**Kick-off memo: rectangular boat crucible for the tilting furnace**

Our furnace customers sinter powders and anneal small parts in vacuum or argon, and melt copper under argon. They need an open, rectangular boat crucible that fits the tilting carrier they already own. Plan for 200 a year.

**Duty**
- At least 300 mL to the brim. The heaviest charge is copper, brim-full.
- Up to 2,000 °C in argon, and 1,600 °C at 0.00001 mbar. Air enters only below 300 °C.
- Metallic impurities in the crucible material under 100 ppm by mass.
- No melt may leak. The carrier tilts up to 90° towards the corner diagonally opposite its bend, and the pour must start at that corner.
- Users brush and vacuum the boat out after each run.

**Size**
- At most 100 × 110 mm in plan and 80 mm high.
- At most 600 g empty.

**Carrier (fixed)**
- Graphite, expanding 4 to 5 millionths per kelvin. A flat plate carries two upright legs at 90°, with an inside bend radius of 12 mm. The boat sits against both legs.
- Seen from above with the bend at top left, the top leg has pins 22 and 77 mm from the left leg's face. The left leg has pins 22 and 87 mm from the top leg's face. Both sets sit 15 and 55 mm above the plate.
- Pins are graphite, 5 mm in diameter, and stand 4.5 mm proud, with 0.5 mm × 45° chamfers. One leg's pins are fixed. The other leg's are pushed through from outside after loading, up to a shoulder.

**Other furnaces**
- The boat also stands free on a flat hearth, with a flat loose lid or a second full boat resting on it.

**Design reasoning**

**What the furnace asks of the boat**

The charge sets the load. The boat designed below holds 352 mL, so brim-full copper weighs 0.352 L × 8.96 kg/L × 9.81 = 31 N. With the boat's own 4.8 N, the carrier holds 36 N. Three cases matter:
- standing on a hearth, or on the rim of another boat;
- tilted 90°, when the weight pulls away from both legs and hangs on the pins;
- heating to 2,000 °C while the pins stay engaged.

The loads are small. Heat, leakage and the pin fit decide the design.

**Design decisions**

1. **Material: purified fine-grain isostatic graphite, uncoated.**
   - Alumina melts near 2,050 °C, which leaves hardly any margin at 2,000 °C.
   - Molybdenum bears the heat but carburises against the graphite carrier from about 1,100 °C.
   - Graphite matches the carrier's expansion, and molten copper hardly wets it, so the melt stays out of its pores.
   - I specify at least 1.77 g/cm³, at least 39 MPa bending strength and at most 50 ppm ash. Graphite is brittle, so I keep working stress below a tenth of its strength, about 4 MPa.

2. **One solid block, not joined plates.** Five plates would waste less stock, but every seam would be a path for melt and would need a joint that survives 2,000 °C. A single body needs no seal.

3. **The pins enter blind holes, and these set the wall at 9 mm.**
   - A pin stands 4.5 mm proud. I add 0.5 mm so that it never touches bottom, which makes the hole 5 mm deep, and leave 4 mm of graphite behind it. Through holes would open the cavity below the brim.
   - A 6 mm wall with thick pads at the pins would save at most (78 × 88 − 72 × 82) × 60 = 58 cm³, about 100 g. The pads would have to stand inside the cavity, where they obstruct the brush. The mass limit doesn't call for that saving.

4. **Outside 90 × 100 × 70 mm.**
   - The farthest pins are 77 and 87 mm from the carrier's legs. Another 13 mm beyond each gives 90 and 100 mm, and keeps the hole mouths clear of the R6 outside corners.
   - The cavity is 72 × 82 mm and 60 mm deep over a 10 mm floor. It holds (72 × 82 − 0.86 × 5.5²) × 60 = 353 cm³, less about 0.6 cm³ for the floor fillet: 352 mL.
   - Going to the full 80 mm height would add about 55 g and deepen the cavity to 70 mm, seven diameters of a 10 mm cutter, for capacity nobody asked for.

5. **A large heel clears the carrier's bend.** An R6 corner in a 12 mm bend would hold both walls 1.8 mm off the legs and cut the pins' entry to 2.7 mm. The corner between the two drilled walls is therefore R13, which leaves 0.4 mm on the diagonal. The wall there is still 9.6 mm thick on the diagonal.

6. **Holes of 5.5 mm, loose on 5 mm pins.**
   - Radial play is 0.25 mm, or 0.2 mm after a 0.05 mm position tolerance.
   - The boat expands by about 4.5 millionths per kelvin, within 0.5 of the carrier, so the farthest pin, 87 mm along and 55 mm up, shifts by at most √(87² + 55²) × 0.0000005 × 1,980 = 0.1 mm. The play covers that, provided the block's certificate confirms the 4.5.
   - A 90° countersink to 6.5 mm catches a pin up to 1.25 mm off centre and protects the edge from chipping. An R1 bottom avoids a sharp crack starter round the 4 mm web.
   - The play also lets the blind holes vent past the pins in vacuum.

7. **The pour starts at a vee inside the rim.** A projecting spout would need a larger block, and a notch would break the lid's seat. Instead, the inside corner opposite the heel tightens from R5.5 to R1 over the top 10 mm. When the boat tilts, that narrow root is the lowest point of the mouth. The rim stays flat, with 10.7 mm of wall on the diagonal there.

8. **Radii where cracks and dirt would gather.** The floor meets the walls at R3, which keeps cracks from starting there and lets a brush reach the joint. Rim and base edges are broken by 0.4 mm, because graphite chips at sharp edges.

**Does brittle graphite carry it?**

- *Floor, standing on another boat's rim:* copper 60 mm deep presses with 0.0053 MPa. As a simply supported strip, the floor sees 0.75 × 0.0053 × 72² / 10² = 0.2 MPa.
- *Wall:* the bending moment at its foot is 0.0053 × 60² / 6 = 3.2 N·mm per mm. Even if the whole wall were only the 4 mm left behind the holes, stress would be 6 × 3.2 / 4² = 1.2 MPa.
- *Pins at 90° tilt:* each set takes about 36 / √2 = 25 N. I check the full 36 N on one pin. Once the play is taken up, the walls hang 0.25 mm off the legs and 3.25 mm of straight contact is left, so it bears on the hole with 36 / (5 × 3.25) = 2.2 MPa.
- *The carrier's pin:* with 36 N at its tip, it bends with 36 × 4.5 / 12.3 = 13 MPa, a third of the strength of a similar graphite. That is above my limit of a tenth, and a load test alone won't clear it. How the four pins of a set share the load has to be worked out, and the customers asked which graphite the pins are. If the stress stays above the limit, the carrier needs stronger pins.

**Making 200 a year from block**

A mould doesn't pay at this volume, and graphite takes its accurate shape by machining after graphitising. All cutting is dry, with carbide tools and strong dust extraction, because the pores would hold coolant.

1. Saw the block with 2 mm spare on each face, plus 8 mm at the rim end for gripping.
2. Base up: face the base, mill the outside and break the edge. The straight walls finish in this set-up, and the base becomes the datum.
3. Mouth up: face off the grip, then mill the cavity, lip and edge breaks. A 10 mm cutter reaches the 60 mm depth, and the R5.5 corners let it sweep round instead of stopping in them. A bull-nosed cutter leaves the floor fillet. The lip needs a ball cutter of 2 mm or less, but only 10 mm of reach.
4. Drilled walls up, one set-up each, zeroed on the base and both drilled walls: countersink, drill, then finish the hole bottoms with a small bull-nosed cutter. The drill point must stop short of the final 5 mm depth to spare the web.
5. Vacuum off the dust, measure, try the holes with a pin gauge, dry and bag.

The only bought item is the purified block, with a certificate for density, strength, ash and expansion.

**Loading order**

1. Before the first charge, fire the boat empty in vacuum at about 1,600 °C to drive gas from the pores.
2. Stand it on the carrier plate and slide one drilled wall onto the fixed pins, until both walls meet their legs.
3. Push the loose pins into the other wall. Each set now stops the boat from sliding off the other.
4. Fill, heat and pour. Cool below 300 °C before letting in air.
5. Withdraw the loose pins, slide the boat off and brush it out.

**Check against the brief**

| Target | Verdict |
|---|---|
| 200 a year | Met: four milling set-ups, no dedicated mould |
| 300 mL or more | Met: 352 mL |
| 100 × 110 × 80 mm at most | Met: 90 × 100 × 70 mm |
| 600 g at most | Met: 273 cm³ at 1.8 g/cm³ is 490 g |
| 2,000 °C in argon, 1,600 °C in vacuum | Met by the material; its estimated limits are 2,300 °C and 1,900 °C |
| Air below 300 °C | Met: graphite bears about 400 °C in air |
| Impurities under 100 ppm | Met: 50 ppm ash at most, by certificate |
| Holds brim-full copper, tilted to 90° | Boat: met, 2.2 MPa where a pin bears on it. Carrier's pins: open, up to 13 MPa against about 4 MPa |
| No leak | No joint or opening below the rim; seepage, and melt running down outside the lip, to be tested |
| Pour starts at the far corner | To be tested |
| Fits legs, bend and pins | Met: 0.4 mm at the bend; 0.25 mm round the pins, of which 0.1 mm is left after hole tolerance and heat, with a block certified for expansion |
| Flat hearth, lid or second boat | Met in shape; flatness and parallelism to be measured |
| Brushed and vacuumed out | Met on the floor and walls; the lip's R1 root to be tested |

**What I accept, and what stays open**

- The lip has no drip edge, so the last of a pour may run down the outside. This is open: trial pours must show where the last drops go, and if they cling to the boat, its outside corner needs a drip edge.
- The lip's R1 root is sharper than any other cavity corner. It needs looking over for cracks after runs.
- Molten iron, nickel and silicon attack graphite, so this boat is not for them. Steel and other carbide formers can take up carbon from it even when solid. The customers must still be asked which powders and parts they load; any that take up carbon need a barrier between them and the graphite.
- A cracked boat cannot be mended.

design.py (build123d, millimetres) builds the pieces and their assembly, and ends with product, the parts list, where each made piece names the folder of its shop programs. Its other words: bodies: what moves as one, the first standing still; order: each copy with the way it comes from, and how far; yearly: how many are made in a year; spec: the ratings, loads, sizes and flows of such a product.

FILE: design.py
from build123d import *


ASH_PPM = 50  # at most (99.995% carbon), by the block's certificate

# Body
WIDTH = 90
LENGTH = 100
HEIGHT = 70
WALL = 9
FLOOR = 10
CORNER_R = 6  # three outside corners
HEEL_R = 13  # the fourth, between the two drilled walls
EDGE_BREAK = 0.4  # against chipping

# Cavity
CAVITY_W = WIDTH - 2 * WALL
CAVITY_L = LENGTH - 2 * WALL
CAVITY_R = 5.5
FLOOR_R = 3  # keeps cracks from starting round the floor

# Pouring lip: the inside corner opposite the heel narrows to a vee at the rim, which stays flat, with no spout
LIP_R = 1
LIP_DEPTH = 10

# Pin holes, four in each wall beside the heel
# One wall slides onto the fixed pins of the furnace's carrier; pins run into the other lock it for tilting
# Carrier and pins are graphite too: molybdenum would carburise from 1100 C, and hot steel outgrow the play
HOLE_D = 5.5  # loose on chamfered 5 mm pins, whose shoulders stop them 0.5 short of the bottom
HOLE_WEB = 4  # the holes are blind, so that the cavity stays tight
HOLE_DEPTH = WALL - HOLE_WEB
HOLE_BOTTOM_R = 1  # keeps cracks from starting round the web
MOUTH_D = 6.5  # a 90 degree countersink leads the pin in and keeps the edge from chipping
HOLE_FROM_HEEL = 22
HOLE_FROM_CORNER = 13
HOLE_ROW_PITCH = 40
HOLE_SHIFT = (HOLE_FROM_HEEL - HOLE_FROM_CORNER) / 2
END_WALL = Plane((HOLE_SHIFT, LENGTH / 2, HEIGHT / 2), x_dir=(1, 0, 0), z_dir=(0, 1, 0))
SIDE_WALL = Plane((-WIDTH / 2, -HOLE_SHIFT, HEIGHT / 2), x_dir=(0, -1, 0), z_dir=(-1, 0, 0))
END_PITCH = WIDTH - HOLE_FROM_HEEL - HOLE_FROM_CORNER
SIDE_PITCH = LENGTH - HOLE_FROM_HEEL - HOLE_FROM_CORNER  # the same edge distances on the heel's other wall

CHARGE_N = 31  # weight of a brim-full charge of copper


def make_boat():
    """One block of graphite, base on z = 0, mouth up; heel at -x +y, lip at +x -y."""
    with BuildPart() as boat:
        with BuildSketch() as outline:
            Rectangle(WIDTH, LENGTH)
            heel = (-WIDTH / 2, LENGTH / 2, 0)
            fillet(outline.vertices().sort_by_distance(heel)[1:], CORNER_R)
            fillet(outline.vertices().sort_by_distance(heel)[0], HEEL_R)
        extrude(amount=HEIGHT)

        # Cavity
        with BuildSketch(Plane.XY.offset(FLOOR)):
            RectangleRounded(CAVITY_W, CAVITY_L, CAVITY_R)
        extrude(amount=HEIGHT - FLOOR, mode=Mode.SUBTRACT)
        fillet(boat.edges().filter_by_position(Axis.Z, FLOOR, FLOOR), FLOOR_R)

        # Pouring lip
        for z, radius in ((HEIGHT - LIP_DEPTH, CAVITY_R), (HEIGHT, LIP_R)):
            with BuildSketch(Plane((CAVITY_W / 2, -CAVITY_L / 2, z))) as section:
                Rectangle(2 * CAVITY_R, 2 * CAVITY_R, align=(Align.MAX, Align.MIN))
                fillet(section.vertices().sort_by_distance((0, 0, 0))[0], radius)
        loft(ruled=True, mode=Mode.SUBTRACT)

        # Edge breaks round base and rim
        levels = boat.edges().group_by(Axis.Z)
        chamfer(levels[0] + levels[-1], EDGE_BREAK)

        # Pin holes
        for wall, pitch in ((END_WALL, END_PITCH), (SIDE_WALL, SIDE_PITCH)):
            with Locations(wall), GridLocations(pitch, HOLE_ROW_PITCH, 2, 2):
                CounterSinkHole(HOLE_D / 2, MOUTH_D / 2, HOLE_DEPTH, counter_sink_angle=90)
            bottoms = boat.edges(Select.LAST).group_by(Axis(wall.origin, wall.z_dir))[0]
            fillet(bottoms, HOLE_BOTTOM_R)
    return boat.part


if __name__ == "__main__":
    boat = make_boat()
    assembly = Compound(children=[
        Location((0, HEIGHT, LENGTH / 2), (90, 0, 0)) * boat,  # Boat-1
    ])

product = {
    "name": "Rectangular graphite boat crucible",
    "yearly": 200,
    "pieces": {"Boat": {"folder": "boat", "material": "graphite", "finish": "dark grey graphite"}},
    "bodies": {"boat": ["Boat-1"]},
    "order": [{"put": ["Boat-1"]}],
    "spec": {
        "size": [WIDTH, HEIGHT, LENGTH],
        "grams": 490,
        "vacuum": ["Boat-1"],  # stands wholly in the vacuum and holds no pressure
        "wetted": ["Boat-1"],
        "meets": ["argon", "molten copper"],
        "mbar": 1e-5,  # for bake-out and sintering; melts are run under argon
        "bake_c": 1600,  # fired empty in vacuum before its first charge, to drive the gas from its pores
        "range_c": [20, 2300],  # under argon; about 1900 in high vacuum and 400 in air
        "loads": [{"on": "Boat-1", "newtons": CHARGE_N, "way": [0, 1, 0], "at": [0, HEIGHT - FLOOR, LENGTH / 2]}],
        "mates": [  # the furnace's own faces, to no standard
            ["Boat-1", "flat hearth", [0, HEIGHT, LENGTH / 2], [0, 1, 0]],
            ["Boat-1", f"carrier pins {END_PITCH} x {HOLE_ROW_PITCH}", [HOLE_SHIFT, HEIGHT / 2, LENGTH], [0, 0, 1]],
            ["Boat-1", f"carrier pins {SIDE_PITCH} x {HOLE_ROW_PITCH}", [-WIDTH / 2, HEIGHT / 2, LENGTH / 2 - HOLE_SHIFT], [-1, 0, 0]],
        ],
    },
}
